Hand-over after the visit to the pool-supply chain.

They want a cordless robotic cleaner for the flat floors of family pools. Owners want to drop it in, collect it later and never deal with a cable. It sits at the cheap end of their range. They would take 30,000 a year.

**What it has to do**
- Clean a flat floor of 70 m² on one charge, running 1.5 hours, in chlorinated fresh water up to 2 m deep and 30 °C.
- Find its own way. The owner should be able to adjust its course to the pool by hand, without tools.
- Pass over drain covers that stand 8 mm proud.
- Hold 1.5 litres of leaves and grit, and keep back sand of 0.2 mm. Emptying must need no tools.
- Sink by itself and settle the right way up.
- Stop within 5 seconds if it is lifted out while running.

**Handling**
- Under 4 kg dry.
- The carrying handle must take 70 N upward, which covers a cleaner with its bin still full of water.
- The water should run out within 15 seconds of lifting, so that nobody carries it across the terrace.
- It must fit their carton, 500 × 320 × 210 mm inside. It will often lie in the sun.

**Electrics**
- The range is rated 11.1 V and 30 W. Keep to that.
- It must charge from their existing charger: 12.6 V, 1 A, plug 5.5 × 2.1 mm.
- Electrics to IP68. The off switch must cut the supply to anything that turns, whatever the electronics do.

**The maker**
A plastics moulder with a hand-assembly line. Their presses run one material at a time, so no two-colour parts. The line works with ordinary screwdrivers and has nobody who can set up gears.

**Design reasoning**

**What pushes it along**

The cleaner must sink, yet the dry mass is capped at 4 kg and the electrics need a box full of air. I plan for 3.5 kg dry and about 3.5 N of weight under water. That small figure decides the drive. One driven axle on wet tile, at a friction of 0.3, could push with 1.75 × 0.3 = 0.5 N. Lifting the other axle over an 8 mm cover on 120 mm wheels takes 1.75 × 29.9/52 = 1.0 N. More weight raises both forces alike, so wheel drive would need all four wheels driven, through gearboxes that this line can't set up.

A water jet doesn't depend on grip, and the pump that filters the water can supply it. I estimate 58 L/min through about 650 mm² of free port, so 0.97 kg/s × 1.49 m/s = 1.4 N. The port points 10° upward, which also presses the wheels down by 0.25 N. With 80 mm wheels the same cover would take 1.75 × 24/32 = 1.3 N and leave almost nothing for drag, so the wheels are 120 mm. They run free.

It must also reverse at a wall. One pump with a changeover valve saves a motor but adds an actuator and another wet shaft. I use two identical pumps, one for a port at the nose and one for the tail, running in turn. Both draw from the space above one filter, so an open idle port would let water in behind the mesh. A flap in each port falls shut by its own weight and prevents that. An accelerometer senses the knock at the wall, with a timer behind it.

**Fanning the tracks**

Straight runs back and forth would clean one strip. Steering with extra motors costs too much, so the front axle swings 2° each way about a hole in one wheel wall. At the other wall, the wheel's bush sits in a slot and carries the chassis. The bush turns with its wheel, so each reversal rolls it to the slot's other end. Going nose first, the robot follows an arc of 306/tan 2° = 8.8 m.

A knob under the nose swings a lever whose post limits the axle's forward travel. At one end of the knob's range the robot backs straight, at the other on an arc. That is the owner's adjustment. The front arches clear the tread by 10 mm. At 2° the wheel's outer corner moves 240 × sin 2° = 8.4 mm; at 3° it would move 12.5 mm and rub.

**Dirt in, water out**

The debris bin is part of the chassis. A separate basket would need a second set of walls and lose volume. Inside it is about 160 × 272 mm and 48 mm high under the mesh, or 1.9 litres after the intakes. Two floor slots, each 120 × 10 mm, feed it from 9 mm above the pool floor. At 16 mm wide the water would rise through them at 0.25 m/s, about the speed at which 3 mm grit sinks. At 10 mm it rises at 0.97 L/s through 2,400 mm² = 0.40 m/s, and the slots are still wider than the gap beneath them. Hinged flaps lift with the flow and drop when it stops, which keeps the dirt in. A row of soft fingers beside each slot reaches the floor and folds over covers.

The filter is polyester mesh of 180 µm with a polypropylene frame moulded over it, so one press and one material do it. It lies on a sponge ring on the bin's rim. Two side latches pull the top down on that ring, squeezing it from 4 to 2.7 mm. To empty the bin, the owner opens both latches, lifts off the top and takes out the filter.

For draining, four windows of 26 × 19 mm sit at the nose end of the bin. The handle is at the tail, so the nose hangs lowest. A silicone flap closes them in use, and mesh keeps the dirt back when it opens.

**The dry box**

Motors, battery and board share one sealed box on the pump deck, so no wire runs through the water. The charger fixes three lithium cells in series. Two in parallel give 11.1 V × 5.2 Ah = 58 Wh, against 30 W × 1.5 h = 45 Wh.

Each pump needs about 46 mN m at 3,300 rpm. A bought brushed 545 motor gives 50 mN m at 3,600 rpm on 12 V, or about 3,200 rpm on the pack's 11.1 V. At the lighter 46 mN m it reaches about 3,300 rpm there, just enough to drive the 32 mm impeller directly on its own ball bearings. Shaft power is 0.046 × 346 = 16 W, which leaves about 14 W of heat. A plastic seal carrier would trap that in the box. A turned aluminium housing centres the motor, holds two lip seals and forms the pump's roof, so the pumped water cools it. A magnetic coupling would avoid rubbing seals, but needs magnets and room that this price doesn't allow.

The cover is 3 mm clear polycarbonate, so the lamps show through. At 2 m the top sees 0.02 MPa: 0.5 × 0.02 × 91²/3² = 9 MPa, perhaps double at the charging socket's hole. Polycarbonate yields at about 60 MPa, but only a long soak test at depth can show whether the hole cracks slowly. A 3 mm silicone cord is squeezed to 2.3 mm under twelve screws. The switch is a magnet in a slider above the box. It works a reed switch inside, so nothing moves through the wall. The reed alone feeds the coil of the main relay. A transistor in its place could fail shorted and leave the motors live. The relay's contacts are rated 20 A at 14 V, against about 10 A for a stalled motor. Two stainless electrodes tell water from air.

**Materials, tools and building**

At 30,000 a year every large piece earns its own injection mould. The shell, handle, panel and ports are ASA because they lie in the sun. Chassis and deck are ABS. Shell and chassis part at axle height, z = 60 mm, so both draw straight, with slides for ports, vents, axle holes and flooding slots. Bushes and latches are acetal. Axles, clips and wet screws are 316 stainless; the axles are 8 mm.

Trapped air matters: 100 cm³ takes 1 N off a 3.5 N weight. The dome therefore vents beneath the panel's rim. Two foam floats sit high and two steel ballast plates lie under the floor, so it should right itself.

Solvent cement, put on by hand, joins the handle's halves, the panel, the slider's ring, the duct covers and the drain screen. Welds would need a machine that the line doesn't have, and screws would need bosses and more time. The bench needs an extractor for the fumes, and the joints must dry before the box comes near them, because the solvent cracks polycarbonate.

The box is built and leak-tested first, then screwed to the deck, and the deck to the shell from below. The chassis gets its flaps, scrapers, steering and wheels separately. The top then drops on, the ports snap in and the latches go on last. For service, the charge cap and both ports come out first; the ports sit on square catches and may not survive it. Then the deck screws free the shell, the floats lift off and the rim screws open the box. Leads have keyed plugs, and the charging lead has a loop so that the cover can be laid aside.

**Check against the note**

The model below still lacks two changes: the pack's own case with its leak sensor, and UV-stabilised grades for latches, wheels and chassis. They hold up the release.

- Carton: met, about 442 × 280 × 183 mm.
- Under 4 kg: estimated at 3.5 kg without the pack's new case; to be weighed with it.
- 1.5 hours: met by a new, full pack, 58 Wh against 45 Wh. What the charging diode and ageing take off must be worked out; if less than 45 Wh is left, it needs a diode with a lower drop or larger cells.
- 11.1 V: met. 30 W: missed on my estimate, with the 0.55 W of the relay's coil in it. At the 2.8 A I expect, it would be 2.8 × 11.1 + 0.55 = 31.6 W, so the controller must throttle the motors by about 5%, and the thrust must be measured at that setting.
- Charger: met for plug, voltage and current. The diode in the charging lead leaves the pack slightly short of full, and a charge takes over five hours.
- 70 m² and finding its own way: to be tested. At an estimated 14 m/min, a 0.12 m strip sweeps 151 m² in 90 minutes, about twice the floor, but the tracks overlap by chance.
- Adjustment by hand: met.
- 8 mm covers: clearance not yet shown. The lowest hard edge is at 9 mm, less about 0.2 mm of play in the wheel bearings, which leaves 0.8 mm for the moulding tolerances of wheels and chassis. Those must be added up, and the intake lips raised if they come to more. Climbing is to be tested.
- 1.5 litres and 0.2 mm sand: met, 1.9 litres and 0.18 mm. Emptying without tools: met.
- Sinks and lands on its wheels: to be tested.
- Stops within 5 seconds: electrodes fitted; timing to be tested.
- 70 N on the handle: to be tested. If all of it and the seal's 45 N hang on two latches, each hook sees 57.5 × 8.5/(24 × 2.35²/6) = 22 MPa. The slot below the hook sends that load round its ends, so I want a pull test.
- Drained in 15 seconds: estimated at 6 hanging and 11 level; to be tested with a dirty mesh.
- IP68 at 2 m: to be tested. Keeping water off the pack once a lip seal wears through: missed, for the reason given under the weak spots.
- 30 °C water: to be tested. I estimate the air round the pack at some 9 K above the water.
- Sun and chlorine: open. Latches, wheels and chassis lie in the sun too and need UV-stabilised grades. The acetal parts and anodised housings need a soak in pool water, and the pack's temperature in the sun must be checked against its maker's storage limit.
- Off switch: met. The reed cuts the relay's coil, and the relay's contacts cut both motors' supply, whatever the controller or the motor transistors do. Only welded contacts, in the relay or the reed, could defeat it. The relay's are therefore rated for twice a stalled motor's current, and the reed's carry only the coil's 50 mA.
- One-material presses and no gears: met. Screwdrivers: met, with hollow nut drivers of 5.5 and 11 mm for the impeller and socket nuts, which turn like screwdrivers. The cemented joints need no machine.
- Cheap end: not costed. The second motor and the turned housings are what I'd look at first.

Three weak spots remain. The intake flow is slow at the floor: under each slot's lip, 0.485 L/s through 260 × 9 mm = 0.21 m/s, so coarse grit may stay behind. A trial with grit and leaves must show whether 10 mm is the right width for the slots. The lip seals wear and set the box's life. Water past them would reach the lithium pack, so it needs a watertight case of its own, with a gas vent that leads out of the box but lets no water in, and a leak sensor that stops running and charging; both take room, and the pack's cooling and the ballast must be worked out again. The motor runs at 46 of its 50 mN m, so fouling soon slows it, as does a pack running down. If the flow then proves too small, it needs a stronger and more efficient motor, to stay within 30 W.

design.py (build123d, millimetres) builds the pieces and their assembly, and ends with product, the parts list, where each made piece names the folder of its shop programs. Its other words: bodies: what moves as one, the first standing still; joins: how the copies of a body hold; joints: a tree, each at 0 in the pose drawn; after: joints that move first; holds_by: the pair that keeps a setting, or hand, or load; stops: copies that meet at the end of a range; loops: pins that close a linkage; followers: pushed along until they touch; rolls: how it runs on the floor; cables: drawn only; order: each copy with the way it comes from, and how far; show: about six seconds of the product at work; comes_out: pulls right out; slack: loose by nature, but captive; along: threaded on before the wire is fixed; limbs: a latch, tab or flap that bends as part of its piece; yearly: how many are made in a year; spec: the ratings, loads, sizes and flows of such a product; turn: leaves its place by turning; drives: what moves each axis. Part 1 of 3:

FILE: design.py
"""Cordless jet-driven pool floor cleaner. The nose points to -y."""
import functools
import math

from build123d import *


WALL, THIN, DRAFT, RIB_DRAFT, GAP = 2.5, 2.0, 1.0, 0.6, 0.3
SCREW_D, PILOT_D, CLEAR_D, BOSS_D = 2.9, 2.4, 3.2, 6.4    # ISO 7049 ST2.9 screws in plastic
SHORT, LONG = 9.5, 13
SPIGOT_D, NIP = 5.6, 0.15    # screws through rubber tighten on a spigot and nip it by this share

# Wheels and axles
WHEEL_D, WHEEL_W, WHEEL_FACE = 120, 28, 137
SPOKES, SPOKE_PHASE, TREAD_BLOCKS, TREAD_DEPTH = 5, 13, 16, 1.2
HUB_D, HUB_RISE, HUB_FLOOR, CAP_D, CAP_SEAT, CAP_BEAD = 30, 2, 8, 22, 5, 0.5
WEB = ((15, -1.5), (56.5, -14))    # the dished web, r and z at hub and rim
SPOKE = [(57.5, -1.8), (57.5, 1.4), (13, 1.4), (4, -13), (9, -17.5), (21, -10), (35, -4.8)]    # one ray of the pinwheel
SPOKE_HOLLOW = [(15.5, -1), (11.5, -12.5), (20, -7.5), (31, -3.6), (31, -1)]
AXLE_Y, AXLE_Z = 153, WHEEL_D / 2
AXLE_D, AXLE_END, AXLE_TAP, BUSH_D, BUSH_FLANGE = 8, 129.6, 10, 12, 1.5
CLIP_X, CLIP_GROOVE, CLIP_T = 104.7, 6, 0.7    # groove for DIN 6799 size 6
PIVOT, SKEW = (-102.75, -AXLE_Y), 2    # the front axle swings in a hole of one wall; the other wheel's bush rolls along a slot of the other wall
ROLLER_END = 99.5    # where that bush ends inside the wall

# Hull: shell above the seam, chassis below
SEAM, SEAM_GAP, FLOOR = AXLE_Z, 0.4, 15    # the gap lets the top seat on the filter
WELL_X, FENDER_X, ARCH_FRONT, ARCH_REAR = 104, 128, 70, 63
FRONT_OPENING = [(105, -230), (105, -187), (113, -183), (120, -176), (125, -168), (128, -160), (150, -160), (150, -230)]
REAR_OPENING = [(105, 230), (105, 177), (118, 170), (132, 158), (150, 158), (150, 230)]
# Control cage of the half at +x, nose to tail. The tail is like the nose
#     centre y z    valley x y z     ridge x y z      shoulder x y z    side x y z       foot x y   blend, tuck at the floor
HULL = [
    ((-205, 60), (60, -204, 60), (74, -218, 60), (140, -210, 60), (144, -195, 60), (141, -180), 5, 0),
    ((-202, 88), (59, -201, 88), (74, -216, 92), (140, -208, 83), (143, -190, 74), (142, -172), 6, 0),
    ((-184, 121), (57, -184, 121), (73, -204, 127), (140, -192, 105), (143, -180, 84), (143, -164), 8, 0),
    ((-160, 140), (55, -160, 140), (70, -177, 153), (140, -171, 126), (143, -166, 94), (144, -156), 10, 0),
    ((-128, 152), (51, -130, 150), (66, -140, 157), (138, -142, 138), (142, -140, 98), (144, -140), 10, 4),
    ((-100, 154), (46, -100, 153), (66, -105, 153), (137, -108, 137), (141, -105, 98), (144, -105), 12, 8),
    ((-70, 153), (46, -70, 152), (68, -72, 151), (129, -76, 133), (138, -66, 98), (141, -61), 12, 16),
    ((-45, 152), (46, -45, 152), (70, -45, 150), (98, -45, 140), (117, -39, 98), (123, -35), 9, 17),
    ((-28, 152), (46, -28, 152), (72, -28, 150), (88, -27, 144), (98, -24, 102), (99, -23), 6, 2),
    ((-14, 152), (46, -14, 152), (73, -14, 150), (88, -14, 144), (98, -14, 104), (99, -14), 6, 2),
    ((12, 152), (46, 12, 152), (76, 12, 150), (90, 12, 144), (98, 12, 104), (99, 12), 6, 2),
    ((36, 152), (46, 36, 152), (78, 38, 150), (91, 42, 143), (98, 38, 104), (99, 34), 6, 2),
    ((52, 151), (46, 52, 151), (79, 56, 150), (93, 64, 141), (100, 54, 104), (101, 43), 4, 2),
    ((82, 150), (48, 84, 150), (82, 88, 148), (109, 98, 135), (119, 84, 102), (123, 72), 4, 2),
    ((114, 146), (52, 116, 146), (85, 120, 146), (131, 132, 130), (135, 111, 100), (138, 94), 4, 2),
    ((138, 142), (54, 140, 142), (84, 146, 143), (133, 156, 129), (136, 143, 96), (138, 135), 4, 2),
    ((160, 139), (55, 160, 138), (80, 168, 136), (133, 174, 122), (136, 166, 92), (138, 156), 6, 0),
    ((184, 121), (57, 184, 120), (76, 196, 118), (133, 194, 105), (136, 181, 84), (137, 165), 6, 0),
    ((202, 88), (59, 201, 88), (74, 212, 88), (133, 207, 83), (136, 190, 74), (136, 172), 6, 0),
    ((205, 60), (60, 204, 60), (74, 215, 60), (133, 210, 60), (137, 195, 60), (135, 180), 5, 0),
]
RIDGE_BLEND = 3.5
KEEL, KEEL_FOOT = [(0, 60), (3, 44), (19, 22), (44, 6)], 4    # the chassis's ends curve under: set-back and z
KEEL_RIBS, KEEL_RIB = (21, 39, 57), [(203.5, 59), (203.2, 42), (195, 27), (180, 19.5), (180, 30), (195, 59)]
KEEL_SLOTS, KEEL_SLOT = (30, 48), (12, 33, 49)    # flooding slots: width, from z, to z

# Scoop on each front fender: two facets behind a step, with the air slit along the step
SCOOP = [(80, -146), (126, -184), (134, -184), (134, -24), (84, -24)]
SCOOP_VALLEY, SCOOP_INNER, SCOOP_OUTER = ((107, -165, 134.5), (96, -55, 139)), (81, -145, 143), (126, -125, 138)
SLITS, SLIT_W, SLIT_TURN = ((-144, -115), (-112, -72), (-69, -33)), 2.6, 16
VENTS, VENT_H, VENT_HALF = (116, 126), 4.5, 24

# Shallow hollow in the flank of each rear fender: for each height, x at these y
HOLLOW_Y = (52, 60, 68, 84, 100, 116, 130)
HOLLOW = {118: (99, 100, 103.3, 111.2, 119.7, 127.5, 132.2), 110: (99.8, 100.4, 104.1, 112.7, 121.5, 128.6, 132.6),
          85: (104, 106.6, 111.4, 121.7, 130, 134, 135), 66: (108, 112.8, 118.5, 129.2, 135.6, 137.7, 138.2)}

# Dome: its outline at two heights, under a roof of two arcs that meet at the crest
DOME_Z = (135, 190)
DOME_LOW = [(0, -135), (30, -132), (52, -117), (62, -85), (74, -20), (83, 45), (87, 105), (84, 142), (45, 154), (0, 155)]
DOME_HIGH = [(0, -94), (20, -92), (37, -81), (49, -54), (58, -10), (62, 45), (61, 100), (58, 130), (32, 142), (0, 143)]
CREST_Y, CREST_Z, ROOF_FRONT_R, ROOF_REAR_R, DOME_EDGE_R, DOME_FOOT_R = 12, 182.5, 420, 190, 5, 5
FIELD = [(0, -100), (20, -98), (35, -85), (45, -52), (52, -5), (54, 42), (53, 70), (43, 81), (20, 82), (0, 82)]
FIELD_DEPTH, FIELD_SLOPE = 3, 5
POCKET_AT, POCKET_HALF, POCKET_Z = (0, 132), (52, 25), 126

# Handle, drawn in its own leaning plane
FOOT_X, FOOT_Y, FOOT_Z, LEAN = 69.5, 129, 141, 46
HANDLE_H, HANDLE_TOP, BAR, BAR_T, HANDLE_R = 48, 68, 18, 18, 30
FINGERS, FINGER_PITCH, FINGER_DEPTH = 4, 21, 3
FOOT_SCREW, HANDLE_PEG = 4.5, (50, 38)

# Control panel
PANEL_Y, PANEL_HALF, PANEL_RISE = 13.5, (18, 49.5), 2
WELL_Y, WELL_HALF, WELL_Z = 9, (12.5, 39), 175.5
SLIDER_Y, SLIDER_L, SLIDE = 23, 29, 10
STEM_Y, STEM_D, STEM_STEP, STEM_Z, MAGNET_D, MAGNET_T, FRICTION_T = 17.5, 12, 171.5, 169, 8, 5, 3
SPRUE_AT, SPRUE_HOLE = (0, 57), 6    # the sprue is drilled out under the panel
SOCKET_AT, SOCKET_NECK, LAMP_AT = (0, -14), 9, (-7, -25)    # 5.5 x 2.1 charging socket under the cap
AIR_VENT_Y, AIR_VENT_HALF = 12, (1.7, 8)    # the dome's air leaves under the panel's rim, each side of the slider
CAP_TAB_HALF, CAP_STUD_AT, CAP_STUD_D, CAP_STRAP = 5, (0, 4), 3, (8.5, 13.5, 1.2)    # pull tab, anchor, and strap from y to y and its thickness

# Jet ports, drawn with z along the jet; the tail's is like the nose's
PORT_Y, PORT_Z, JET = -193.7, 102, 10
NOSE_CENTRE, NOSE_R = (-108.6, 59.4), 95.2    # the arc of the nose under the bezel
BEZEL, BEZEL_T = (58, 53, 33), 2    # width above, width below, height
BEZEL_GAP = 0.8    # the port can be pushed past its place, so that it snaps into the deck at any tolerance of the shell
TUBE_HALF, TUBE_END, MOUTH_AT, BARB_AT, BARB = (23.5, 12.5), -22, -12, -17, 0.85
FLAP_PIVOT, FLAP_KNEE, FLAP_TIP, FLAP_HALF = (6.3, -5.5), (1.2, 6.5), (-12.5, 6.5), 21.1
FLAP_POSE, FLAP_OPEN, PIN_D, PIN_L = 25, 57, 2, 8

# Steering nozzle: a dry knob that sets the course. Its fork swings a lever, whose post is the front stop of the axle's swing
NOZZLE_AT, NOZZLE_D, NOZZLE_Z, NOZZLE_TURN, JET_Z = (0, -210), 32, (42.5, 57.4), 30, 50
SHELF_D, SADDLE_D, SADDLE_Z = 35, 33.4, 52    # the shelf stands proud as the bumper; the saddle behind the drum takes what hits the drum
POST_D, POST_END, LUG_R, LUG_D = 8, 41, 10.5, 4.5
FORK_R, FORK_HALF, FORK_PIN = (16.6, 26.5), 4.8, 4
LEVER_AT, LEVER_L, STOP_AT, STOP_D = (0, -156, 45.5), 35, (5.4, -6.9), 7

# Latches
LATCH_AT, LATCH_HALF, LATCH_OPEN = (90, 12, 34), 25, 50
LATCH_FACE, FINGER_GAP = [(7.3, -14), (9, 28), (7.6, 64)], 12    # x and z from the pivot; fingertips hook over the top edge
LEDGE_Z, LEDGE_X, LEDGE_HALF = 57.5, 93, 12
CATCH, CATCH_HALF, CATCH_RISE, RIDGE_RISE, CATCH_LEAN, FINGER_T = (-19, 46), 10, 3.4, 2.8, 40, 2.2    # the barb of the spring finger, from the pivot; 22 N at the top edge open it
PEG_D, PEG_SEAT, CRADLE_RISE, KEEPER_REACH = 4.5, 4.8, 3.5, 7.75

# Debris bin, intakes and filter
BIN_HALF, BIN_R, BIN_TOP = (82, 138), 15, 64
FOAM_T, FOAM_SQUEEZED, FOAM_GROW = 4, 2.7, (-2.5, 1)    # the hooks press the filter's seal on the rim with about 45 N
INTAKE_Y, INTAKE_HALF, INTAKE_Z = 62, (60, 5), (9, 34)
HINGE_Y, HINGE_Z, INTAKE_FLAP_HALF, INTAKE_FLAP_L, HEEL, INTAKE_OPEN = 77, 35, 64, 26, 9, 65
SCRAPER_Y, SCRAPER_HALF, SCRAPER_SCREW, BRISTLES, BRISTLE_PITCH, BRISTLE = 41, 65, 45, 16, 8, (6, 1)    # soft fingers that sweep the floor
DRAIN_AT = (0, -108.5)    # at the bin's nose end, which is lowest when the robot hangs by its handle
DRAIN_WINDOW, DRAIN_X, DRAIN_PITCH, DRAIN_SCREW, DRAIN_FLAP, DRAIN_T = (13, 9.5), 19, 21.5, 14, (72, 49), 1.5
SCREEN_HALF, SCREEN_RIM = (38, 26.5), 2.5
BALLAST_Y, BALLAST, BALLAST_SCREW, BALLAST_HOLE = AXLE_Y, (198, 34, 3), 45, 3.8
FILTER_TOP, MESH_T, MESH_INSET, FILTER_RIBS = BIN_TOP + WALL, 0.5, 4, ((-37, 0, 37), (-88, -44, 0, 44, 88))

# Pump deck. The rear pump is the front one turned half round
DECK_Z, DECK_RIM, DUCT_TOP = 79.5, 55, 94.5
PUMP_AT, INLET_D, IMPELLER_D, BLADES = (-12, -50), 22, 32, 6    # about 58 L/min at 3300 rpm and 46 mN m
VOLUTE, TONGUE = (36, 20), 295    # radius at the outlet and at the tongue, and the angle between
DUCT_HALF, RAMP_Y, ROOF_RAMP_Y, COVER_PINS = 24.1, -139, -96, ((28, -86), (-39.5, -59.5))
PILLAR_AT, PILLAR_D, PILLAR_TOP, PILLAR_SEAT, FLOAT_Z, FLOAT, FLOAT_HOLE = (70, 100), 11.5, 137, 5, 118, (28, 228, 12), 11.4
BACKING_D = 3.6    # posts that back the filter's ribs against the suction

# Sealed unit
BOX_HALF, BOX_R, BOX_Z, BOX_WALL, BOX_TOP = (45, 75), 17, DUCT_TOP + THIN, 3, 166
GROOVE_Z, GROOVE, CORD_D, SQUEEZED, FLANGE, RIM_SCREW = 109, (2, 5.8), 3, 2.3, 16.5, 12
MOUNT_AT = (57, 22)
MOTOR_D, MOTOR_L, MOTOR_Z, MOTOR_PILOT, MOTOR_HOLES, SHAFT_D = 36, 50, 108, 13, 25, 5    # 545 motor face
SEAT_D, SHAFT_FLAT, HUB_Z, SHIM_T, TIP_THREAD, TERMINAL = 3, 2.5, (85.5, 92.5), 0.5, (80.2, 87), 11.5    # the shaft's end, on which the impeller sits between two washers
PLATE_T, PLATE_SCREW, SEAL_D, SEAL_T = 2, 24, 12, 4
# The seal housing roofs the pump and leads the motor's heat to the water. Depths are from its top face, under the motor plate
HOUSING_D, HOUSING_FLANGE, HOUSING_SPIGOT, HOUSING_L, HOUSING_HOLE = 36, 4, 30.3, 11.5, 8
PILOT_BORE, PILOT_DEPTH, HEAD_POCKET = 13.06, 2.7, (6.5, 2.8)
O_RING, O_GROOVE_D, O_GROOVE = (27, 2), 27.4, (6, 8.7)
PACK, PAD, BRIDGE_Z, BRIDGE_SCREW = (68, 56, 38), (40, 24, 4), 140.2, (23, -38)
BOARD, BOARD_R, BOARD_Z, BOARD_HOLES = (76, 54, 1.6), 2, 150, ((33, -4), (-33, 4), (33, 21), (-33, -21))
POWER_SOCKETS = {"J1": (-28, 1), "J2": (13, -1), "J3": (-13, 1)}    # x, and the edge of the board that each faces
SIGNAL_SOCKETS = {"J4": (24, -1, 1), "J5": (28, -27, -1)}    # x, y of the mouth, and the way it faces
POWER_PINS, POWER_PIN_HOLE = (2.5, 13.2), 1.9    # each side of a socket's middle, and behind its mouth
POWER_PLUG, SIGNAL_PLUG = (10.2, 5.2, 9), (6, 4.8, 7.6)    # XT30 and PH, side entry: width, height, depth
RELAY, RELAY_AT = (14, 13, 9.5), (-21, -11)    # the main relay, clear of the charging lead's loop
ELECTRODES, ELECTRODE_D, ELECTRODE_L = ((38, -47), (38, -59)), 3, 14

SIDES = (1, -1)
FLOOR_TOP, BOX_FLOOR, LID_Z, BOARD_TOP = FLOOR + WALL, BOX_Z + BOX_WALL, GROOVE_Z + SQUEEZED, BOARD_Z + BOARD[2]
RIM_Z, PLATE_Z, LEVER_TOP = BIN_TOP - FOAM_SQUEEZED, MOTOR_Z - PLATE_T, LEVER_AT[2] + WALL
PORT_PLACE = Pos(0, PORT_Y, PORT_Z) * Rot(90 - JET, 0, 0)
HANDLE_PLACE = Pos(0, FOOT_Y, FOOT_Z) * Rot(90 - LEAN, 0, 0)
HALF_TURNS = (Rot(0, 0, 0), Rot(0, 0, 180))


# ---------------------------------------------------------------- features

def tan(angle):
    return math.tan(math.radians(angle))


def polar(r, angle):
    return r * math.cos(math.radians(angle)), r * math.sin(math.radians(angle))


def four(x, y):
    return [(s * x, e * y) for e in SIDES for s in SIDES]


def both(*shapes):
    """The shapes, and their mirror images on the other side."""
    return [*shapes, *(shape.mirror(Plane.YZ) for shape in shapes)]


def both_ends(*shapes):
    return [turn * shape for turn in HALF_TURNS for shape in shapes]


def post(at, d, z0, z1, draft=RIB_DRAFT):
    """A round boss or hole, d across at z0 and narrowing toward z1."""
    plane, height = Plane((at[0], at[1], z0), z_dir=(0, 0, z1 - z0)), abs(z1 - z0)
    return Solid.make_cone(d / 2, d / 2 - height * tan(draft), height, plane) if draft else Solid.make_cylinder(d / 2, height, plane)


def mouth(at, d, z, way, size=0.4):
    """The lead-in of a hole that starts at z and runs up (way 1) or down."""
    return post(at, d + 2 * size + 0.2, z - way * 0.1, z + way * (size + 0.2), 45)


def pilot(at, z0, z1):
    return post(at, PILOT_D, z0, z1).fuse(mouth(at, PILOT_D, z0, math.copysign(1, z1 - z0), 0.3))


def rod(start, way, d, length):
    return Solid.make_cylinder(d / 2, length, Plane(start, z_dir=way))


def block(x, y, z):
    return Solid.make_box(abs(x[1] - x[0]), abs(y[1] - y[0]), abs(z[1] - z[0]), Plane((min(x), min(y), min(z))))


def outline(points, radius=0.0):
    with BuildSketch() as sketch:
        with BuildLine():
            Polyline(*points, close=True)
        make_face()
        if radius:
            fillet(vertices(), radius)
    return sketch.face()


def oblong(half, radius, at=(0, 0), grow=0.0):
    with BuildSketch() as sketch:
        with Locations(at[:2]):
            RectangleRounded(2 * (half[0] + grow), 2 * (half[1] + grow), radius + grow)
    return sketch.face()


def drawn(face, z0, z1, draft=DRAFT):
    """A face drawn from z0 to z1, narrowing by the draft."""
    solid = Solid.extrude(Pos(0, 0, z0) * face, (0, 0, z1 - z0))
    sides = [f for f in solid.faces() if f.bounding_box().size.Z > 1e-3]
    return solid.draft(sides, Plane((0, 0, z0), z_dir=(0, 0, z1 - z0)), draft) if draft else solid


def pad(half, radius, z0, z1, draft=DRAFT, at=(0, 0), grow=0.0):
    return drawn(oblong(half, radius, at, grow), z0, z1, draft)


def rib(x, y, z0, z1, draft=RIB_DRAFT):
    return drawn(outline([(x[0], y[0]), (x[1], y[0]), (x[1], y[1]), (x[0], y[1])]), z0, z1, draft)


def across(profile, x0, x1):
    """A profile in y and z, drawn along x."""
    return Solid.extrude(Plane.YZ.offset(x0) * (outline(profile) if isinstance(profile, list) else profile), (x1 - x0, 0, 0))


def lengthwise(profile, y0, y1):
    """A profile in x and z, drawn along y."""
    return Solid.extrude(Plane.XZ.offset(-y0) * (outline(profile) if isinstance(profile, list) else profile), (0, y1 - y0, 0))


def turned(profile):
    return Solid.revolve(Plane.XZ * outline(profile), 360, Axis.Z)


def notch(at, width, reach, draft=DRAFT):
    """A slot with a round end about a point, open and widening upward (reach > 0) or downward."""
    with BuildSketch() as sketch:
        with Locations(at):
            Circle(width / 2)
        wide = width / 2 + abs(reach) * tan(draft)
        add(outline([(at[0] - width / 2, at[1]), (at[0] + width / 2, at[1]), (at[0] + wide, at[1] + reach), (at[0] - wide, at[1] + reach)]))
    return sketch.face()


def at_port(y, z):
    """Where a point of the nose port's drawing lies in the product: y and z."""
    return tuple((PORT_PLACE * Pos(0, y, z)).position)[1:]


# ---------------------------------------------------------------- the skin

def along(points, slope=False, fine=()):
    """Points, or directions, on the cubic B-spline of a control polygon: at each knot, half way between, and at the fine places near each end."""
    p, last, out = [points[0] * 2 - points[1], *points, points[-1] * 2 - points[-2], points[-1]], len(points) - 1, []
    for place in sorted([*(k / 2 for k in range(2 * last + 1)), *fine, *(last - f for f in fine)]):
        t = place % 1
        weights = (-(1 - t) ** 2, 3 * t * t - 4 * t, 1 + 2 * t - 3 * t * t, t * t) if slope else ((1 - t) ** 3, 4 - 6 * t * t + 3 * t ** 3, 1 + 3 * t * (1 + t - t * t), t ** 3)
        out.append(sum((q * (w / 6) for q, w in zip(p[int(place):], weights)), Vector()))
    return out


def cage_row(centre, valley, ridge, shoulder, side, foot, blend):
    """One row of a cage from side to side, with holding points each side of ridge and shoulder."""
    def held(before, corner, after, reach):
        return [corner + (before - corner).normalized() * reach, corner, corner + (after - corner).normalized() * reach]
    half = [valley, *held(valley, ridge, shoulder, RIDGE_BLEND), *held(ridge, shoulder, side, blend), side, foot]
    return [Vector(-p.X, p.Y, p.Z) for p in half[::-1]] + [centre] + half


def hull_cage():
    return [cage_row(Vector(0, *c), *map(Vector, (v, r, s, m)), Vector(*f, SEAM), b) for c, v, r, s, m, f, b, _ in HULL]


def tub_cage():
    """The chassis's cage has the hull's rim, and curves under at both ends."""
    rows = []
    for k, (*_, foot, _, tuck) in enumerate(HULL):
        step = min(k, len(HULL) - 1 - k)
        centre, valley, ridge, shoulder, side, _, blend, _ = HULL[0 if k == step else -1]
        if step < len(KEEL):
            back, z = KEEL[step]
            row = [Vector(x, y - math.copysign(back, y), z) for x, y in ((0, centre[0]), valley[:2], ridge[:2], shoulder[:2])]
            row.append(Vector(side[0], side[1] - math.copysign(10 * step, side[1]), (SEAM + z) / 2))
        else:
            y = foot[1] - max(tuck - 8, 0)
            row = [Vector(x, y, KEEL_FOOT) for x in (0, 50, 72, foot[0] - tuck - 1)] + [Vector(foot[0] - 1 - tuck / 8, foot[1], 36)]
        rows.append(cage_row(*row, Vector(*foot, SEAM), blend))
    return rows


def sculpt(cage, way, wall=0.0):
    """The smooth solid between a cage and the seam; way is 1 above it and -1 below. With wall, the room inside, which runs past the seam."""
    def grid(slope_across, slope_along):
        columns = zip(*(along(row, slope_across) for row in cage))
        return list(zip(*(along(column, slope_along, (0.25, 0.75)) for column in columns)))
    past, sections = 1.0 * bool(wall), []
    for row, us, vs in zip(grid(False, False), grid(True, False), grid(False, True)):
        points = []
        for p, u, v in zip(row, us, vs):
            q, height = p - u.cross(v).normalized() * (wall * way), (p.Z - SEAM) * way
            rise = max((q.Z - SEAM) * way, height / 3 - past) if height > 1e-6 else -past
            points.append(Vector(q.X, q.Y, SEAM + way * rise))
        sections.append(Wire([Edge.make_spline(points, parameters=list(range(len(points))))]))
    skin = Shell.make_loft(sections).face()
    return Solid(Shell([skin, Face(skin.outer_wire())])).fix()


def roof_z(y):
    radius = ROOF_FRONT_R if y < CREST_Y else ROOF_REAR_R
    return CREST_Z - radius + math.sqrt(radius ** 2 - (y - CREST_Y) ** 2)


def ring(half, height, inset=0.0):
    """A smooth closed outline, symmetric about x = 0, through the points of its half; height gives z from y."""
    points = [Vector(x, y) for x, y in half[::-1] + [(-x, y) for x, y in half[1:-1]]]
    moved = [p + (points[(k + 1) % len(points)] - points[k - 1]).cross(Vector(0, 0, 1)).normalized() * inset for k, p in enumerate(points)]
    return Wire([Edge.make_spline([(p.X, p.Y, height(p.Y)) for p in moved], periodic=True, parameters=list(range(len(points) + 1)))])


@functools.cache
def under_roof(drop):
    """All that lies under the dome's roof, or so far below it."""
    with BuildPart() as roof:
        with BuildSketch(Plane.YZ):
            with BuildLine():
                front = JernArc((CREST_Y, CREST_Z - drop), (-1, 0), ROOF_FRONT_R - drop, 25)
                rear = JernArc((CREST_Y, CREST_Z - drop), (1, 0), ROOF_REAR_R - drop, -58)
                Polyline(front @ 1, ((front @ 1).X, SEAM), ((rear @ 1).X, SEAM), rear @ 1)
            make_face()
        extrude(amount=100, both=True)
    return roof.part


def dome(wall):
    low, high = (ring(half, lambda y, z=z: z, 1.15 * wall) for half, z in zip((DOME_LOW, DOME_HIGH), DOME_Z))
    with BuildPart() as cabin:
        add(Solid.make_loft([low, high], ruled=True))
        add(under_roof(wall), mode=Mode.INTERSECT)
        if not wall:
            fillet([e for e in edges().filter_by(GeomType.BSPLINE) if e.bounding_box().max.Z > DOME_Z[0] + 5 and e.bounding_box().size.X > 1], DOME_EDGE_R)
        bank = [ring(FIELD, lambda y: DOME_Z[0] + 10, 2 * FIELD_SLOPE - wall / 2), ring(FIELD, lambda y: roof_z(y) - wall - FIELD_DEPTH * 4 / 3, FIELD_SLOPE * 4 / 3 - wall / 3),
                ring(FIELD, lambda y: roof_z(y) - wall + FIELD_DEPTH / 3, -FIELD_SLOPE / 3 - wall / 3), ring(FIELD, lambda y: DOME_Z[1], -FIELD_SLOPE / 2 - wall)]
        add(Solid.make_loft(bank, ruled=True).cut(under_roof(FIELD_DEPTH + wall)), mode=Mode.SUBTRACT)
    return cabin.part


def fender_side(way, wall):
    """What the flat side of the front fender trims off."""
    x = FENDER_X - wall
    return lengthwise([(x + 5 * tan(DRAFT), SEAM - 5 * way), (x - 100 * tan(DRAFT), SEAM + 100 * way), (x + 40, SEAM + 100 * way), (x + 40, SEAM - 5 * way)], -240, -20)


def scoop(wall):
    with BuildPart() as facets:
        add(drawn(Face(outline(SCOOP).outer_wire().offset_2d(wall + 2, Kind.INTERSECTION)), 172, 120, 4))
        for third in (SCOOP_INNER, SCOOP_OUTER):
            a, b, c = map(Vector, (*SCOOP_VALLEY, third))
            normal = (b - a).cross(c - a)
            split(bisect_by=Plane(a, z_dir=normal * normal.Z).offset(-wall))
    return facets.part


def fender_hollow(wall):
    sections = []
    for z, row in HOLLOW.items():
        floor = [Vector(x - 1.15 * wall, y, z) for x, y in zip(row, HOLLOW_Y)]
        back = [floor[-1], Vector(150, HOLLOW_Y[-1], z), Vector(150, HOLLOW_Y[0], z), floor[0]]
        sections.append(Wire([Edge.make_spline(floor, parameters=list(HOLLOW_Y)), *(Edge.make_line(a, b) for a, b in zip(back, back[1:]))]))
    return Solid.make_loft(sections, ruled=True)


def foot_socket(wall):
    seat, back = Plane(HANDLE_PLACE * Pos(0, -wall, 0) * Rot(-90, 0, 0)), Plane(HANDLE_PLACE * Pos(0, 0, -BAR_T / 2 - GAP - wall))
    return pad((BAR / 2 + 2.2 + wall, 16 + wall), 2, FOOT_Z + 20, FOOT_Z - 15, at=(FOOT_X - 1.2, FOOT_Y + 9)).split(seat).split(back)


def hull(wall):
    """The shell's outside, or with wall the room in it."""
    with BuildPart() as body:
        add(sculpt(hull_cage(), 1, wall))
        add(dome(wall))
        if not wall:
            fillet(faces().sort_by(SortBy.AREA)[-1].inner_wires()[0].edges(), DOME_FOOT_R)
        add(both(fender_side(1, wall)), mode=Mode.SUBTRACT)
        add(both(scoop(wall), fender_hollow(wall)), mode=Mode.SUBTRACT)
        pocket = pad(POCKET_HALF, 11, 170, POCKET_Z - wall, 5, POCKET_AT, wall + 1)
        add(pocket.fillet(3 + wall, pocket.edges().group_by(Axis.Z)[0]), mode=Mode.SUBTRACT)
        add(both(foot_socket(wall)), mode=Mode.SUBTRACT)
    return body.part


def tub(wall):
    """The chassis's outside, or with wall the room in it."""
    with BuildPart() as body:
        add(sculpt(tub_cage(), -1, wall))
        add(block((-200, 200), (-250, 250), (-10, FLOOR + wall)), mode=Mode.SUBTRACT)
        add(both(fender_side(-1, wall)), mode=Mode.SUBTRACT)
        add(post(NOZZLE_AT, SADDLE_D + 2 * wall, FLOOR - 2, SEAM - WALL + wall), mode=Mode.SUBTRACT)
    return body.part


# ---------------------------------------------------------------- shell

def slit(y0, y1):
    """A length of the air slit; the first turns the corner of the step."""
    (xa, ya), (xb, yb) = SCOOP[0], SCOOP[-1]
    x0, x1 = (xa + (xb - xa) * (y - ya) / (yb - ya) + 0.6 for y in (y0, y1))
    start = [(x0, y0), (x0 + SLIT_W, y0)]
    if y0 == SLITS[0][0]:
        turn = (Vector(SCOOP[1]) - Vector(SCOOP[0])).normalized() * SLIT_TURN
        start = [(x0, y0 - 1.6), (x0 + turn.X, y0 - 1.6 + turn.Y), (x0 + turn.X + 1.4, y0 + turn.Y), (x0 + SLIT_W, y0 - 1)]
    return drawn(outline([*start, (x1 + SLIT_W, y1), (x1, y1)]), 152, 132, RIB_DRAFT)


@functools.cache
def shell_outside():
    with BuildPart() as skin:
        add(hull(0))
        add(both(*(slit(*span) for span in SLITS)), mode=Mode.SUBTRACT)
        add(pad(WELL_HALF, 4, CREST_Z + 2, CREST_Z - 18, RIB_DRAFT, (0, WELL_Y), THIN + GAP), mode=Mode.SUBTRACT)    # under the panel
        add(pad((12, 1.5), 1, POCKET_Z + 1, POCKET_Z - 5, at=POCKET_AT), mode=Mode.SUBTRACT)    # the pocket drains
        screws = [(HANDLE_PLACE * Pos(FOOT_X, -WALL / 2, s * FOOT_SCREW)).position for s in SIDES]
        add(both(*(pad((1.7, 2.2), 1.5, p.Z + 5, p.Z - 5, RIB_DRAFT, (p.X, p.Y)) for p in screws)), mode=Mode.SUBTRACT)
    return skin.part


def deck_boss(at):
    """A screw boss with four gussets, whose ends reach down round the deck's pillar and centre it."""
    top, end = CREST_Z - 12, PILLAR_TOP - PILLAR_SEAT
    with BuildPart() as boss:
        add([Rot(0, 0, 45 * s) * rib((-15, 15), (-0.9, 0.9), top, end, 0.5) for s in SIDES])
        add(post((0, 0), 28, top, end, 7), mode=Mode.INTERSECT)
        add(post((0, 0), BOSS_D + 0.8, top, PILLAR_TOP))
        add([post((0, 0), PILLAR_D + 0.5, end, PILLAR_TOP, DRAFT), mouth((0, 0), PILLAR_D + 0.5, end, 1, 1)], mode=Mode.SUBTRACT)
    return Pos(*at) * boss.part


@functools.cache
def shell_room():
    """The room in the shell, with the wheel and latch openings that lead out of it."""
    with BuildPart() as room:
        add(hull(WALL))
        add(block((-180, 180), (-260, 260), (SEAM - 5, SEAM + SEAM_GAP)))
        add([deck_boss(at) for at in four(*PILLAR_AT)], mode=Mode.SUBTRACT)
        add([pilot(at, PILLAR_TOP, PILLAR_TOP + (12.5 if at[1] < 0 else 21)) for at in four(*PILLAR_AT)])
        front = across(notch((-AXLE_Y, AXLE_Z), 2 * ARCH_FRONT, -6), FENDER_X - 7, 150) & across([(-178, SEAM - 4), (-178, 121), (-140, 140), (0, 140), (0, SEAM - 4)], 0, 160)
        rear = across(notch((AXLE_Y, AXLE_Z), 2 * ARCH_REAR, -6), FENDER_X - 6, 150) & block((0, 160), (0, 162), (SEAM - 4, 160))
        add(both(front.solid(), rear.solid()))
        add(both(*(drawn(outline(opening), SEAM - 3, 150, RIB_DRAFT) for opening in (FRONT_OPENING, REAR_OPENING))))
        add(both(rib((LATCH_AT[0], 104), (LATCH_AT[1] - LATCH_HALF - 1, LATCH_AT[1] + LATCH_HALF + 1), SEAM - 2, LATCH_AT[2] + LATCH_FACE[-1][1] + FINGER_GAP)))
    return room.part


def shell_windows():
    """The openings across the pull: two ports, and two vents above each latch."""
    corners = [at_port(y, z) for y, z in ((-TUBE_HALF[1] - 1, 5), (TUBE_HALF[1] + 1, -9))]
    port = oblong((TUBE_HALF[0] + 1.3, (corners[1][1] - corners[0][1]) / 2 + 0.6), 2, (0, (corners[0][1] + corners[1][1]) / 2))
    vents = [across(oblong((VENT_HALF, VENT_H / 2), 0.8, (LATCH_AT[1], z)), 88, 105) for z in VENTS]
    return both_ends(lengthwise(port, -215, -175)), both(*vents)


def make_shell():
    with BuildPart() as shell:
        add(shell_outside())
        add(shell_room(), mode=Mode.SUBTRACT)
        ports, vents = shell_windows()
        add([*ports, *vents, post(SPRUE_AT, SPRUE_HOLE, CREST_Z - 12, CREST_Z, 0)], mode=Mode.SUBTRACT)
    return shell.part


# ---------------------------------------------------------------- chassis

def flap_keeper_places():
    """Each keeper's screw on top of its boss, with x toward the flap's peg."""
    return [Pos(x, y, HINGE_Z + CRADLE_RISE) * Rot(0, 0, 180 * (x > 0)) for x, y in four(INTAKE_FLAP_HALF + 1.85 + KEEPER_REACH, HINGE_Y)]


def latch_keeper_places():
    """The same for the latches' pegs, upside down under the floor: a latch pulls on the chassis itself."""
    return [Pos(s * LATCH_AT[0], LATCH_AT[1] + e * (LATCH_HALF + 2.6 + KEEPER_REACH), FLOOR) * Rot(0, 0, -90 * e) * Rot(180, 0, 0) for s in SIDES for e in SIDES]


def peg_slots(wall):
    """The slots up which the latches' pegs go in, or with wall their housings."""
    slots = []
    for e in SIDES:
        side = notch((LATCH_AT[0], LATCH_AT[2]), PEG_SEAT + 2 * wall, FLOOR + (1 if wall else -1) - LATCH_AT[2], RIB_DRAFT)
        ends = sorted(LATCH_AT[1] + e * y for y in (LATCH_HALF - 1, LATCH_HALF + 5 + 1.4 * wall))
        slots.append((lengthwise(side, *ends) & rib((80, 100), ends, FLOOR - 1, SEAM)).solid())
    return both(*slots)


def cradle(height):
    """A notched fin for a peg, and the boss for its keeper; the top is at z = 0."""
    with BuildPart() as seat:
        add(rib((KEEPER_REACH - 1.4, KEEPER_REACH + 1.4), (-7.8, 7.8), -height - 1, 0))
        add(across(notch((0, -CRADLE_RISE), PEG_SEAT, 5), KEEPER_REACH - 2, KEEPER_REACH + 2), mode=Mode.SUBTRACT)
        add(post((0, 0), BOSS_D + 0.3, -height - 1, 0))
        add(pilot((0, 0), 0, -height + 3), mode=Mode.SUBTRACT)
    return seat.part


def wheel_wall(end):
    y, rise = end * AXLE_Y, 50
    with BuildSketch() as side:
        add(outline([(y - end * 73, FLOOR - 2), (y - end * 72, SEAM), (y + end * 66, SEAM), (y + end * 66, FLOOR - 2)]))
        with Locations((y, SEAM - 3)):
            Circle(rise + 3)
    lean = [(z, (z - SEAM) * tan(RIB_DRAFT)) for z in (FLOOR - 1, SEAM + rise + 1)]
    wedge = [(WELL_X - WALL + d, z) for z, d in lean] + [(WELL_X + 0.4 - d, z) for z, d in lean[::-1]]
    return (across(side.face(), WELL_X - 6, WELL_X + 3) & lengthwise(wedge, -230, 230)).solid()


def wheel_well(end, radius):
    y = end * AXLE_Y
    with BuildSketch() as side:
        add(notch((y, AXLE_Z), 2 * radius, 60))
        add(outline([(y, 0), (y + end * 80, 0), (y + end * 80, 120), (y, 120)]))
    wedge = [(WELL_X - (z - SEAM) * tan(RIB_DRAFT), z) for z in (FLOOR - 4, 118)] + [(152, 118), (150, FLOOR - 4)]
    return (across(side.face(), WELL_X - 3, 155) & lengthwise(wedge, -240, 240)).solid()


def scraper_spigots():
    return [(x, y, FLOOR - WALL * (1 - NIP)) for x, y in four(SCRAPER_SCREW, SCRAPER_Y)]


def drain_spigots(middle=(0, 0)):
    return [(middle[0], middle[1] + e * DRAIN_SCREW, FLOOR - DRAIN_T * (1 - NIP)) for e in SIDES]


def drain_windows(z0, z1, middle=(0, 0)):
    return [pad(DRAIN_WINDOW, 2, z0, z1, at=(middle[0] + x, middle[1] + y)) for x, y in four(DRAIN_X, DRAIN_PITCH / 2)]


def flap_stop():
    """The rib behind the rear intake; the flap's heel lands flat on its sloping face."""
    way, under = polar(1, -INTAKE_OPEN), polar(THIN / 2, -INTAKE_OPEN - 90)
    near, far = ((HINGE_Y + under[0] + way[0] * reach, HINGE_Z + under[1] + way[1] * reach) for reach in (1.5, HEEL + 2))
    back = INTAKE_Y + INTAKE_HALF[1] + 1
    side = across([(back, FLOOR + 1), (back, near[1]), near, far, (far[0] + 0.2, FLOOR + 1)], -2, 2)
    return (side & rib((-1.1, 1.1), (back - 2, far[0] + 2), FLOOR, HINGE_Z)).solid()


def under_screws():
    """Where each screw from below enters the floor."""
    return [*((x, y, FLOOR) for x, y in four(BALLAST_SCREW, BALLAST_Y)), *(tuple(place.position) for place in latch_keeper_places()), *scraper_spigots(), *drain_spigots(DRAIN_AT)]


@functools.cache
def chassis_outside():
    with BuildPart() as skin:
        add(tub(0))
        add(post(NOZZLE_AT, SHELF_D, SEAM, SEAM - WALL, 3))
        add([post(NOZZLE_AT, POST_D + 0.3, SEAM - 1, POST_END, 0.5), post(NOZZLE_AT, POST_D + 3, SEAM - WALL, SEAM - WALL - 1.5, 45)])
        add([post((s * LUG_R, NOZZLE_AT[1]), LUG_D, SEAM - 1, SEAM - 7) for s in SIDES])    # the nozzle's stops
        add([post(at, SPIGOT_D, FLOOR + 1, at[2]) for at in scraper_spigots() + drain_spigots(DRAIN_AT)])
        fin = across(KEEL_RIB, -2, 2)
        fin = fin.fillet(20, fin.edges().filter_by(Axis.X).filter_by(lambda e: 25 < e.center().Z < 45 and e.center().Y > 190)) & rib((-1.6, 1.6), (170, 210), SEAM, FLOOR)
        add(both_ends(*(Pos(s * x, 0, 0) * fin.solid() for x in KEEL_RIBS for s in SIDES)))
        add([pad(INTAKE_HALF, 4, FLOOR + 1, INTAKE_Z[0], 2, (0, e * INTAKE_Y), WALL + 0.5) for e in SIDES])
        add([block((-84, 84), (-140, 140), (SEAM - 8, BIN_TOP + 2)), *(block((x - 3, x + 2.5 if x > 0 else x + 3), (y - 53.5, y + 53.5), (SEAM - 4, 112)) for x, y in four(WELL_X - 1, AXLE_Y))])
        intakes = [pad(INTAKE_HALF, 4, INTAKE_Z[0] - 1, INTAKE_Z[1] + 1, RIB_DRAFT, (0, e * INTAKE_Y), 0.2) for e in SIDES]
        pilots = [pilot(at, at[2], FLOOR + 9) for at in under_screws()] + [pilot(NOZZLE_AT, POST_END, POST_END + 14), post(LEVER_AT, 5.2, FLOOR - 1, LEVER_AT[2] - 8)]
        fork = (rib((-14.5, 14.5), (NOZZLE_AT[1] + 7, NOZZLE_AT[1] + 30), FLOOR, SADDLE_Z) & post(NOZZLE_AT, 2 * FORK_R[1] + 3, FLOOR, SEAM)).solid()
        add([*intakes, *drain_windows(FLOOR - 1, FLOOR_TOP + 1, DRAIN_AT), *pilots, fork, *peg_slots(0)], mode=Mode.SUBTRACT)
    return skin.part


@functools.cache
def chassis_fittings():
    """All that stands in the chassis."""
    with BuildPart() as fittings:
        add(pad(BIN_HALF, BIN_R, FLOOR + 1, RIM_Z, RIB_DRAFT, grow=0.4))
        add(pad(BIN_HALF, BIN_R, BIN_TOP + 1, FLOOR, RIB_DRAFT, grow=-1.8), mode=Mode.SUBTRACT)
        for e in SIDES:
            add(pad(INTAKE_HALF, 4, FLOOR + 1, INTAKE_Z[1], RIB_DRAFT, (0, e * INTAKE_Y), THIN + 0.2))
        add(both_ends(*(Pos(x, 0, 0) * flap_stop() for x in (-30, 30))))
        add([place * cradle(place.position.Z - FLOOR_TOP) for place in flap_keeper_places()] + peg_slots(THIN))
        add([post(at, BOSS_D + 0.3, FLOOR + 1, FLOOR + 11) for at in under_screws()])
        add([post(LEVER_AT, 9.4, FLOOR + 1, LEVER_AT[2]), post(LEVER_AT, SPIGOT_D, LEVER_AT[2], LEVER_TOP + GAP)])
        add(pilot(LEVER_AT, LEVER_TOP + GAP, LEVER_AT[2] - 7), mode=Mode.SUBTRACT)
        add(both(wheel_wall(1), wheel_wall(-1)))
    return fittings.part


@functools.cache
def chassis_room():
    """The room in and above the chassis, with the wheel wells and the gaps for the latches."""
    with BuildPart() as room:
        add(tub(WALL))
        add(block((-180, 180), (-260, 260), (SEAM, 140)))
        add(chassis_fittings(), mode=Mode.SUBTRACT)
        add(both(wheel_well(-1, ARCH_FRONT), wheel_well(1, ARCH_REAR)))
        add(both(rib((BIN_HALF[0] + 0.6, 104), (LATCH_AT[1] - LATCH_HALF - 0.8, LATCH_AT[1] + LATCH_HALF + 0.8), SEAM + 1, FLOOR - 2, 0.5)))
    return room.part


def chassis_windows():
    """The openings across the pull: three axle holes and a slot, and the flooding slots at both ends."""
    swing = (WELL_X - PIVOT[0]) * tan(SKEW)
    slot = oblong((BUSH_D / 2 + swing + 0.02, (BUSH_D + GAP) / 2), BUSH_D / 2, (-AXLE_Y, AXLE_Z - 0.1))
    axles = [across(slot, WELL_X - 4, WELL_X + 3), *(rod((s * (WELL_X - 4), e * AXLE_Y, AXLE_Z - 0.1), (s, 0, 0), AXLE_D + GAP, 7) for s, e in ((1, 1), (-1, 1), (-1, -1)))]
    width, low, high = KEEL_SLOT
    slots = [Rot(90, 0, 0) * pad((width / 2, (high - low) / 2), 3, 212, 184, at=(s * x, (high + low) / 2)) for x in KEEL_SLOTS for s in SIDES]
    return axles, both_ends(*slots)


def make_chassis():
    with BuildPart() as chassis:
        add(chassis_outside())
        add(chassis_room(), mode=Mode.SUBTRACT)
        axles, slots = chassis_windows()
        add(axles + slots, mode=Mode.SUBTRACT)
    return chassis.part


# ---------------------------------------------------------------- wheels and axles

def web_z(r):
    (r0, z0), (r1, z1) = WEB
    return z0 + (z1 - z0) * (r - r0) / (r1 - r0)


def bush_r(z):
    return BUSH_D / 2 - (z + HUB_FLOOR) * tan(RIB_DRAFT)


def wheel_room():
    """The hollow behind the wheel's web, and the bore for the bush."""
    rim, tube = WEB[1][0], BUSH_D / 2 + WALL
    with BuildPart() as room:
        add(turned([(0, -WHEEL_W - 1), (rim + 0.2, -WHEEL_W - 1), (rim - 0.1, web_z(rim) - 2.6), (HUB_D / 2 - 0.6, web_z(HUB_D / 2) - 2.6), (HUB_D / 2 - 0.8, -HUB_FLOOR - WALL),
                    (tube + 0.2, -HUB_FLOOR - WALL), (tube, -WHEEL_W), (BUSH_D / 2 + 0.7, -WHEEL_W), (bush_r(-WHEEL_W + 0.5), -WHEEL_W + 0.5), (bush_r(-HUB_FLOOR), -HUB_FLOOR), (0, -HUB_FLOOR)]))
        with PolarLocations(0, SPOKES):
            add(drawn(outline(SPOKE_HOLLOW), -12, -3))
    return room.part


def make_wheel():
    r, mid, rim = WHEEL_D / 2, -WHEEL_W / 2, WEB[1][0]
    with BuildPart() as wheel:
        with BuildSketch(Plane.XZ):
            with BuildLine():
                Polyline((0, -WHEEL_W), (r - 1.2, -WHEEL_W), (r - 0.4, -WHEEL_W + 1), (r, mid), (r - 0.4, -1), (r - 1.2, 0), (rim + 0.3, 0), WEB[1], WEB[0],
                         (HUB_D / 2 - 0.2, HUB_RISE - 1.2), (HUB_D / 2 - 1.8, HUB_RISE), (CAP_D / 2 + 0.7, HUB_RISE), (CAP_D / 2 + 0.1, HUB_RISE - 0.8), (CAP_D / 2 + 0.05, 1.8 - CAP_SEAT),
                         (CAP_D / 2 + CAP_BEAD + 0.05, 1.2 - CAP_SEAT), (CAP_D / 2 + CAP_BEAD, -CAP_SEAT), (CAP_D / 2 - 0.8, -CAP_SEAT), (CAP_D / 2 - 0.9, -HUB_FLOOR), (0, -HUB_FLOOR), close=True)
            make_face()
        revolve(axis=Axis.Z)
        spoke = drawn(outline(SPOKE), -17, -0.4).cut(post((0, 0), HUB_D - 3, -20, 1, 0))
        with PolarLocations(0, SPOKES):
            add(spoke)
        add(wheel_room(), mode=Mode.SUBTRACT)
        tread = turned([(r - TREAD_DEPTH, mid + 1.5), (r - TREAD_DEPTH - 0.5, 1), (r + 2, 1), (r + 2, mid + 1.5)]) & across([(-5, mid + 2), (4, mid + 2), (8.5, 0.5), (-5.5, 0.5)], r - 4, r + 1)
        with PolarLocations(0, TREAD_BLOCKS):
            add([tread.solid(), Rot(0, 0, 180 / TREAD_BLOCKS) * tread.solid().mirror(Plane.XY.offset(mid))], mode=Mode.SUBTRACT)
    return wheel.part


def make_hub_cap():
    r, top = CAP_D / 2, HUB_RISE + 0.8
    with BuildPart() as cap:
        with BuildSketch(Plane.XZ):
            with BuildLine():
                Polyline((0, top), (r - 0.6, top), (r - 0.06, top - 0.6), (r, 1.8 - CAP_SEAT), (r + CAP_BEAD, 1.2 - CAP_SEAT), (r - 0.2, -CAP_SEAT), (r - 1, -CAP_SEAT),
                         (r - 1.15, top - 1.5), (0, top - 1.5), close=True)    # bead and skirt
            make_face()
        revolve(axis=Axis.Z)
    return cap.part


def bush(back, behind):
    """A bush that is pressed into a wheel; behind is its outline from the back end to the wheel's hub."""
    tight, bore, front = 0.05, AXLE_D / 2 + 0.13, -HUB_FLOOR + GAP
    with BuildPart() as sleeve:
        with BuildSketch(Plane.XZ):
            with BuildLine():
                Polyline((bore + 0.5, back), *behind, (bush_r(-WHEEL_W) + tight, -WHEEL_W), (bush_r(front - 0.4) + tight, front - 0.4), (BUSH_D / 2 - 0.4, front),
                         (bore + (front - back) / 200, front), (bore, (back + front) / 2), (bore + (front - back) / 200, back + 0.4), close=True)
            make_face()
        revolve(axis=Axis.Z)
    return sleeve.part


def make_wheel_bush():
    back = -WHEEL_W - BUSH_FLANGE
    return bush(back, [(AXLE_D, back), (AXLE_D - 0.05, -WHEEL_W)])


def make_roller_bush():
    """The front left wheel's bush carries the chassis in the slot. It turns with its wheel, so each reversal rolls it to the slot's other end."""
    back, collar, r = ROLLER_END - WHEEL_FACE, CLIP_X - WHEEL_FACE, BUSH_D / 2
    return bush(back, [(r - 0.45, back), (r - 0.04, back + 0.5), (r, collar), (r + 1.6, collar), (r + 1.5, -WHEEL_W)])


def make_axle():
    with BuildPart() as axle:
        Cylinder(AXLE_D / 2, 2 * AXLE_END)
        chamfer(edges().filter_by(GeomType.CIRCLE), 0.5)
        for s in SIDES:
            with BuildSketch(Plane.XY.offset(s * (CLIP_X + CLIP_T / 2))):
                Circle(AXLE_D)
                Circle(CLIP_GROOVE / 2, mode=Mode.SUBTRACT)
            extrude(amount=CLIP_T / 2 + 0.05, both=True, mode=Mode.SUBTRACT)
            bore = [(0, AXLE_END), (2, AXLE_END), (2, AXLE_END - AXLE_TAP), (1.65, AXLE_END - AXLE_TAP), (1.65, AXLE_END - AXLE_TAP - 3), (0, AXLE_END - AXLE_TAP - 3.6)]
            add(turned([(x, s * z) for x, z in bore]), mode=Mode.SUBTRACT)    # M4
    return axle.part


# ---------------------------------------------------------------- handle and panel

def handle_outline():
    """The loop with its finger hollows; the legs run on below the feet."""
    out, under = FOOT_X + BAR / 2, HANDLE_H - BAR
    with BuildSketch() as loop:
        add(outline([(-out - 1, -8), (out + 1, -8), (HANDLE_TOP, HANDLE_H), (-HANDLE_TOP, HANDLE_H)]))
        fillet(vertices().group_by(Axis.Y)[-1], HANDLE_R)
        with BuildSketch(mode=Mode.SUBTRACT):
            add(outline([(BAR - out - 1, -9), (out - BAR + 1, -9), (HANDLE_TOP - BAR + 3, under + 1), (BAR - HANDLE_TOP - 3, under + 1)]))
            fillet(vertices().group_by(Axis.Y)[-1], 12)
        with Locations((0, under + 1 - FINGER_DEPTH + 5)), GridLocations(FINGER_PITCH, 0, FINGERS - 1, 1):
            Circle(5)
        fillet([v for v in vertices() if abs(v.Y - under - 1) < 0.01 and abs(v.X) < FINGER_PITCH * 1.4], 10)
    return loop.face()


def handle_room():
    with BuildPart() as room:
        add(drawn(Face(handle_outline().outer_wire().offset_2d(-THIN - 0.2)), -0.5, BAR_T / 2 - THIN - 0.2, 3))
        add(block((-90, 90), (-10, THIN), (-1, BAR_T)), mode=Mode.SUBTRACT)
        add([rib((s * FOOT_X - 2.9, s * FOOT_X + 2.9), (0, 12), BAR_T / 2, 0, 1) for s in SIDES], mode=Mode.SUBTRACT)
        add([post((s * HANDLE_PEG[0], HANDLE_PEG[1]), 5.4, BAR_T / 2, 0) for s in SIDES], mode=Mode.SUBTRACT)
    return room.part


def handle_holes():
    return [Pos(s * FOOT_X, 0, FOOT_SCREW) * Rot(-90, 0, 0) * pilot((0, 0), 0, LONG - WALL + 0.6) for s in SIDES]

def make_handle_half():
    """Two of these make the handle: the peg of each goes into the socket of the other."""
    with BuildPart() as half:
        add(drawn(handle_outline(), 0, BAR_T / 2, 3))
        fillet(faces().sort_by(Axis.Z)[-1].edges().filter_by(lambda e: e.center().Y > -7), 3.5)
        split(bisect_by=Plane.XZ, keep=Keep.BOTTOM)
        add(handle_room(), mode=Mode.SUBTRACT)
        add(post(HANDLE_PEG, 2.4, 0, -3))
        add([post((-HANDLE_PEG[0], HANDLE_PEG[1]), 2.6, 0, BAR_T / 2 - THIN), *handle_holes()], mode=Mode.SUBTRACT)
    return half.part


def air_vents():
    return both((pad(AIR_VENT_HALF, 0.8, WELL_Z - 3, CREST_Z, at=(WELL_HALF[0] + 0.9, AIR_VENT_Y)) & under_roof(FIELD_DEPTH)).solid())


def make_panel():
    with BuildPart() as panel:
        add(pad(PANEL_HALF, 7, CREST_Z - 14, CREST_Z + 1, 3, (0, PANEL_Y), 0.3))
        add(under_roof(FIELD_DEPTH - PANEL_RISE), mode=Mode.INTERSECT)
        chamfer([e for e in edges() if e.bounding_box().min.Z > CREST_Z - 12 and abs(e.center().Y - CREST_Y) > 1], 0.8)
        add(under_roof(FIELD_DEPTH), mode=Mode.SUBTRACT)
        add((pad(WELL_HALF, 4, CREST_Z, WELL_Z - THIN, DRAFT, (0, WELL_Y), THIN) & under_roof(FIELD_DEPTH - 1)).solid())
        add(pad(WELL_HALF, 4, CREST_Z, WELL_Z, 2, (0, WELL_Y), 0.25), mode=Mode.SUBTRACT)
        add(pad((STEM_D / 2 + 0.2, (STEM_D + SLIDE) / 2 + 0.05), STEM_D / 2, WELL_Z + 1, WELL_Z - 3, RIB_DRAFT, (0, STEM_Y + SLIDE / 2)), mode=Mode.SUBTRACT)
        add([post(SOCKET_AT, SOCKET_NECK + 4.4, WELL_Z + 1, WELL_Z - 3), post(LAMP_AT, 4, WELL_Z + 1, WELL_Z - 3), post(CAP_STUD_AT, CAP_STUD_D + GAP, WELL_Z + 1, WELL_Z - 3), *air_vents()], mode=Mode.SUBTRACT)
    return panel.part


def make_slider():
    half, stem = (WELL_HALF[0] - GAP, SLIDER_L / 2), (0, STEM_Y - SLIDER_Y)
    with BuildPart() as slider:
        add(pad(half, 4, 0, WALL, 2))
        add(pad((9.5, 1.8), 1, 1, 7, 5, (0, 9.5)))
        add([lengthwise([(x - 1.5, 7.1), (x, 6.3), (x + 1.5, 7.1)], 7, 12) for x in (-6, -2, 2, 6)], mode=Mode.SUBTRACT)
        with BuildSketch(Plane.XY.offset(WALL)):
            with Locations((0, -3)):
                RectangleRounded(19, 17, 4)
                RectangleRounded(16, 14, 2.5, mode=Mode.SUBTRACT)
        extrude(amount=0.6)
        add([post(stem, STEM_D, 0, STEM_STEP - WELL_Z), post(stem, STEM_D - 1, STEM_STEP - WELL_Z, STEM_Z - WELL_Z)])
        add([post(stem, MAGNET_D + 0.2, STEM_Z - WELL_Z, STEM_Z - WELL_Z + MAGNET_T), post(stem, MAGNET_D - 1.5, STEM_Z - WELL_Z, 0)], mode=Mode.SUBTRACT)
    return slider.part


def make_slider_ring():
    with BuildPart() as collar:
        add(post((0, 0), STEM_D + 6, 0, WALL))
        add([post((0, 0), STEM_D - 0.92, WALL, 0), mouth((0, 0), STEM_D - 0.92, WALL, -1, 0.15)], mode=Mode.SUBTRACT)
    return collar.part


def make_slider_washer():
    return make_ring(STEM_D, STEM_D + 6, FRICTION_T)


def cap_tab():
    """The side view of the cap's pull tab, which rises over the panel's rim; its underside comes first."""
    front = WELL_Y - WELL_HALF[1] + GAP - SOCKET_AT[1]
    return [(front + 0.05, 1), (front + 0.05, 4.5), (front - 5.5, 6), (front - 5.4, 7.6), (front + 1.8, 5.8), (front + 3, 1)]


def make_charge_cap():
    """It is peeled up by its tab, folds back at the strap and stays on its stud."""
    front, rear = WELL_Y - WELL_HALF[1] + GAP, SLIDER_Y - SLIDER_L / 2 - 0.5
    middle, stud, (start, end, strap) = (front + rear) / 2 - SOCKET_AT[1], CAP_STUD_D / 2, CAP_STRAP
    with BuildPart() as cap:
        add(pad((WELL_HALF[0] - GAP, (rear - front) / 2), 4, 0, WALL, 2, (0, middle)))
        with Locations((0, middle, 0)), GridLocations(0, 6, 1, 5):
            add(pad((9.5, 1), 0.8, 1, WALL + 0.5, 3))
        add(post((LAMP_AT[0], LAMP_AT[1] - SOCKET_AT[1]), 1.8, WALL, WALL - 0.6, 5), mode=Mode.SUBTRACT)
        add(across(cap_tab(), -CAP_TAB_HALF, CAP_TAB_HALF))
        add(across([(start - 1, 0), (start, WALL - strap), (end, WALL - strap), (end + 1, 0)], -15, 15), mode=Mode.SUBTRACT)
        add(Pos(0, CAP_STUD_AT[1] - SOCKET_AT[1]) * turned([(0, 0), (stud, 0), (stud, -THIN - 0.1), (stud + 0.8, -THIN - 0.1), (stud + 0.8, -THIN - 0.6), (stud - 0.4, -5.5), (0, -5.5)]))
        add(post((0, 0), SOCKET_NECK + 3.8, 0, -6.5))
        add([post((0, 0), SOCKET_NECK - 0.5, -6.5, -1, 0), mouth((0, 0), SOCKET_NECK - 0.5, -6.5, 1)], mode=Mode.SUBTRACT)
    return cap.part


# ---------------------------------------------------------------- ports, nozzle and latches

def nose_arc(grow):
    """The round of the nose, in the port's own coordinates."""
    centre = (PORT_PLACE.inverse() * Pos(-40, *NOSE_CENTRE)).position
    return rod(centre, (1, 0, 0), 2 * (NOSE_R + grow), 80)


def port_pins():
    return [rod((s * (TUBE_HALF[0] - 3), *FLAP_PIVOT), (s, 0, 0), PIN_D, 5) for s in SIDES]


def make_port():
    top, bottom, height = BEZEL
    with BuildPart() as port:
        add(drawn(outline([(-bottom / 2, -height / 2), (bottom / 2, -height / 2), (top / 2, height / 2), (-top / 2, height / 2)], 4), -9, 9, 1))
        add(nose_arc(BEZEL_GAP + BEZEL_T), mode=Mode.INTERSECT)
        add(nose_arc(BEZEL_GAP), mode=Mode.SUBTRACT)
        add((pad(TUBE_HALF, 1, 8, TUBE_END, RIB_DRAFT, grow=0.25) & nose_arc(BEZEL_GAP + 1)).solid())
        edge = DUCT_HALF - 0.25
        barb = lengthwise([(edge - 1, 0), (edge + BARB, 0), (edge + BARB, -1), (edge - 1, -4.4)], 0, 12)
        add(both(Pos(0, -7, BARB_AT) * Rot(JET, 0, 0) * barb))
        add(pad(TUBE_HALF, 3, 10, TUBE_END - 1, RIB_DRAFT, grow=-THIN + 0.15), mode=Mode.SUBTRACT)
        add(port_pins(), mode=Mode.SUBTRACT)
    return port.part


def flap_line():
    """The flap's middle line from heel to tip, about its pivot."""
    return [(y - FLAP_PIVOT[0], z - FLAP_PIVOT[1]) for y, z in ((TUBE_HALF[1] - THIN - 0.5, FLAP_PIVOT[1]), FLAP_PIVOT, FLAP_KNEE, FLAP_TIP)]


def flap_pins():
    return [rod((s * (FLAP_HALF - PIN_L + 1.5), 0, 0), (s, 0, 0), PIN_D + 0.25, PIN_L) for s in SIDES]
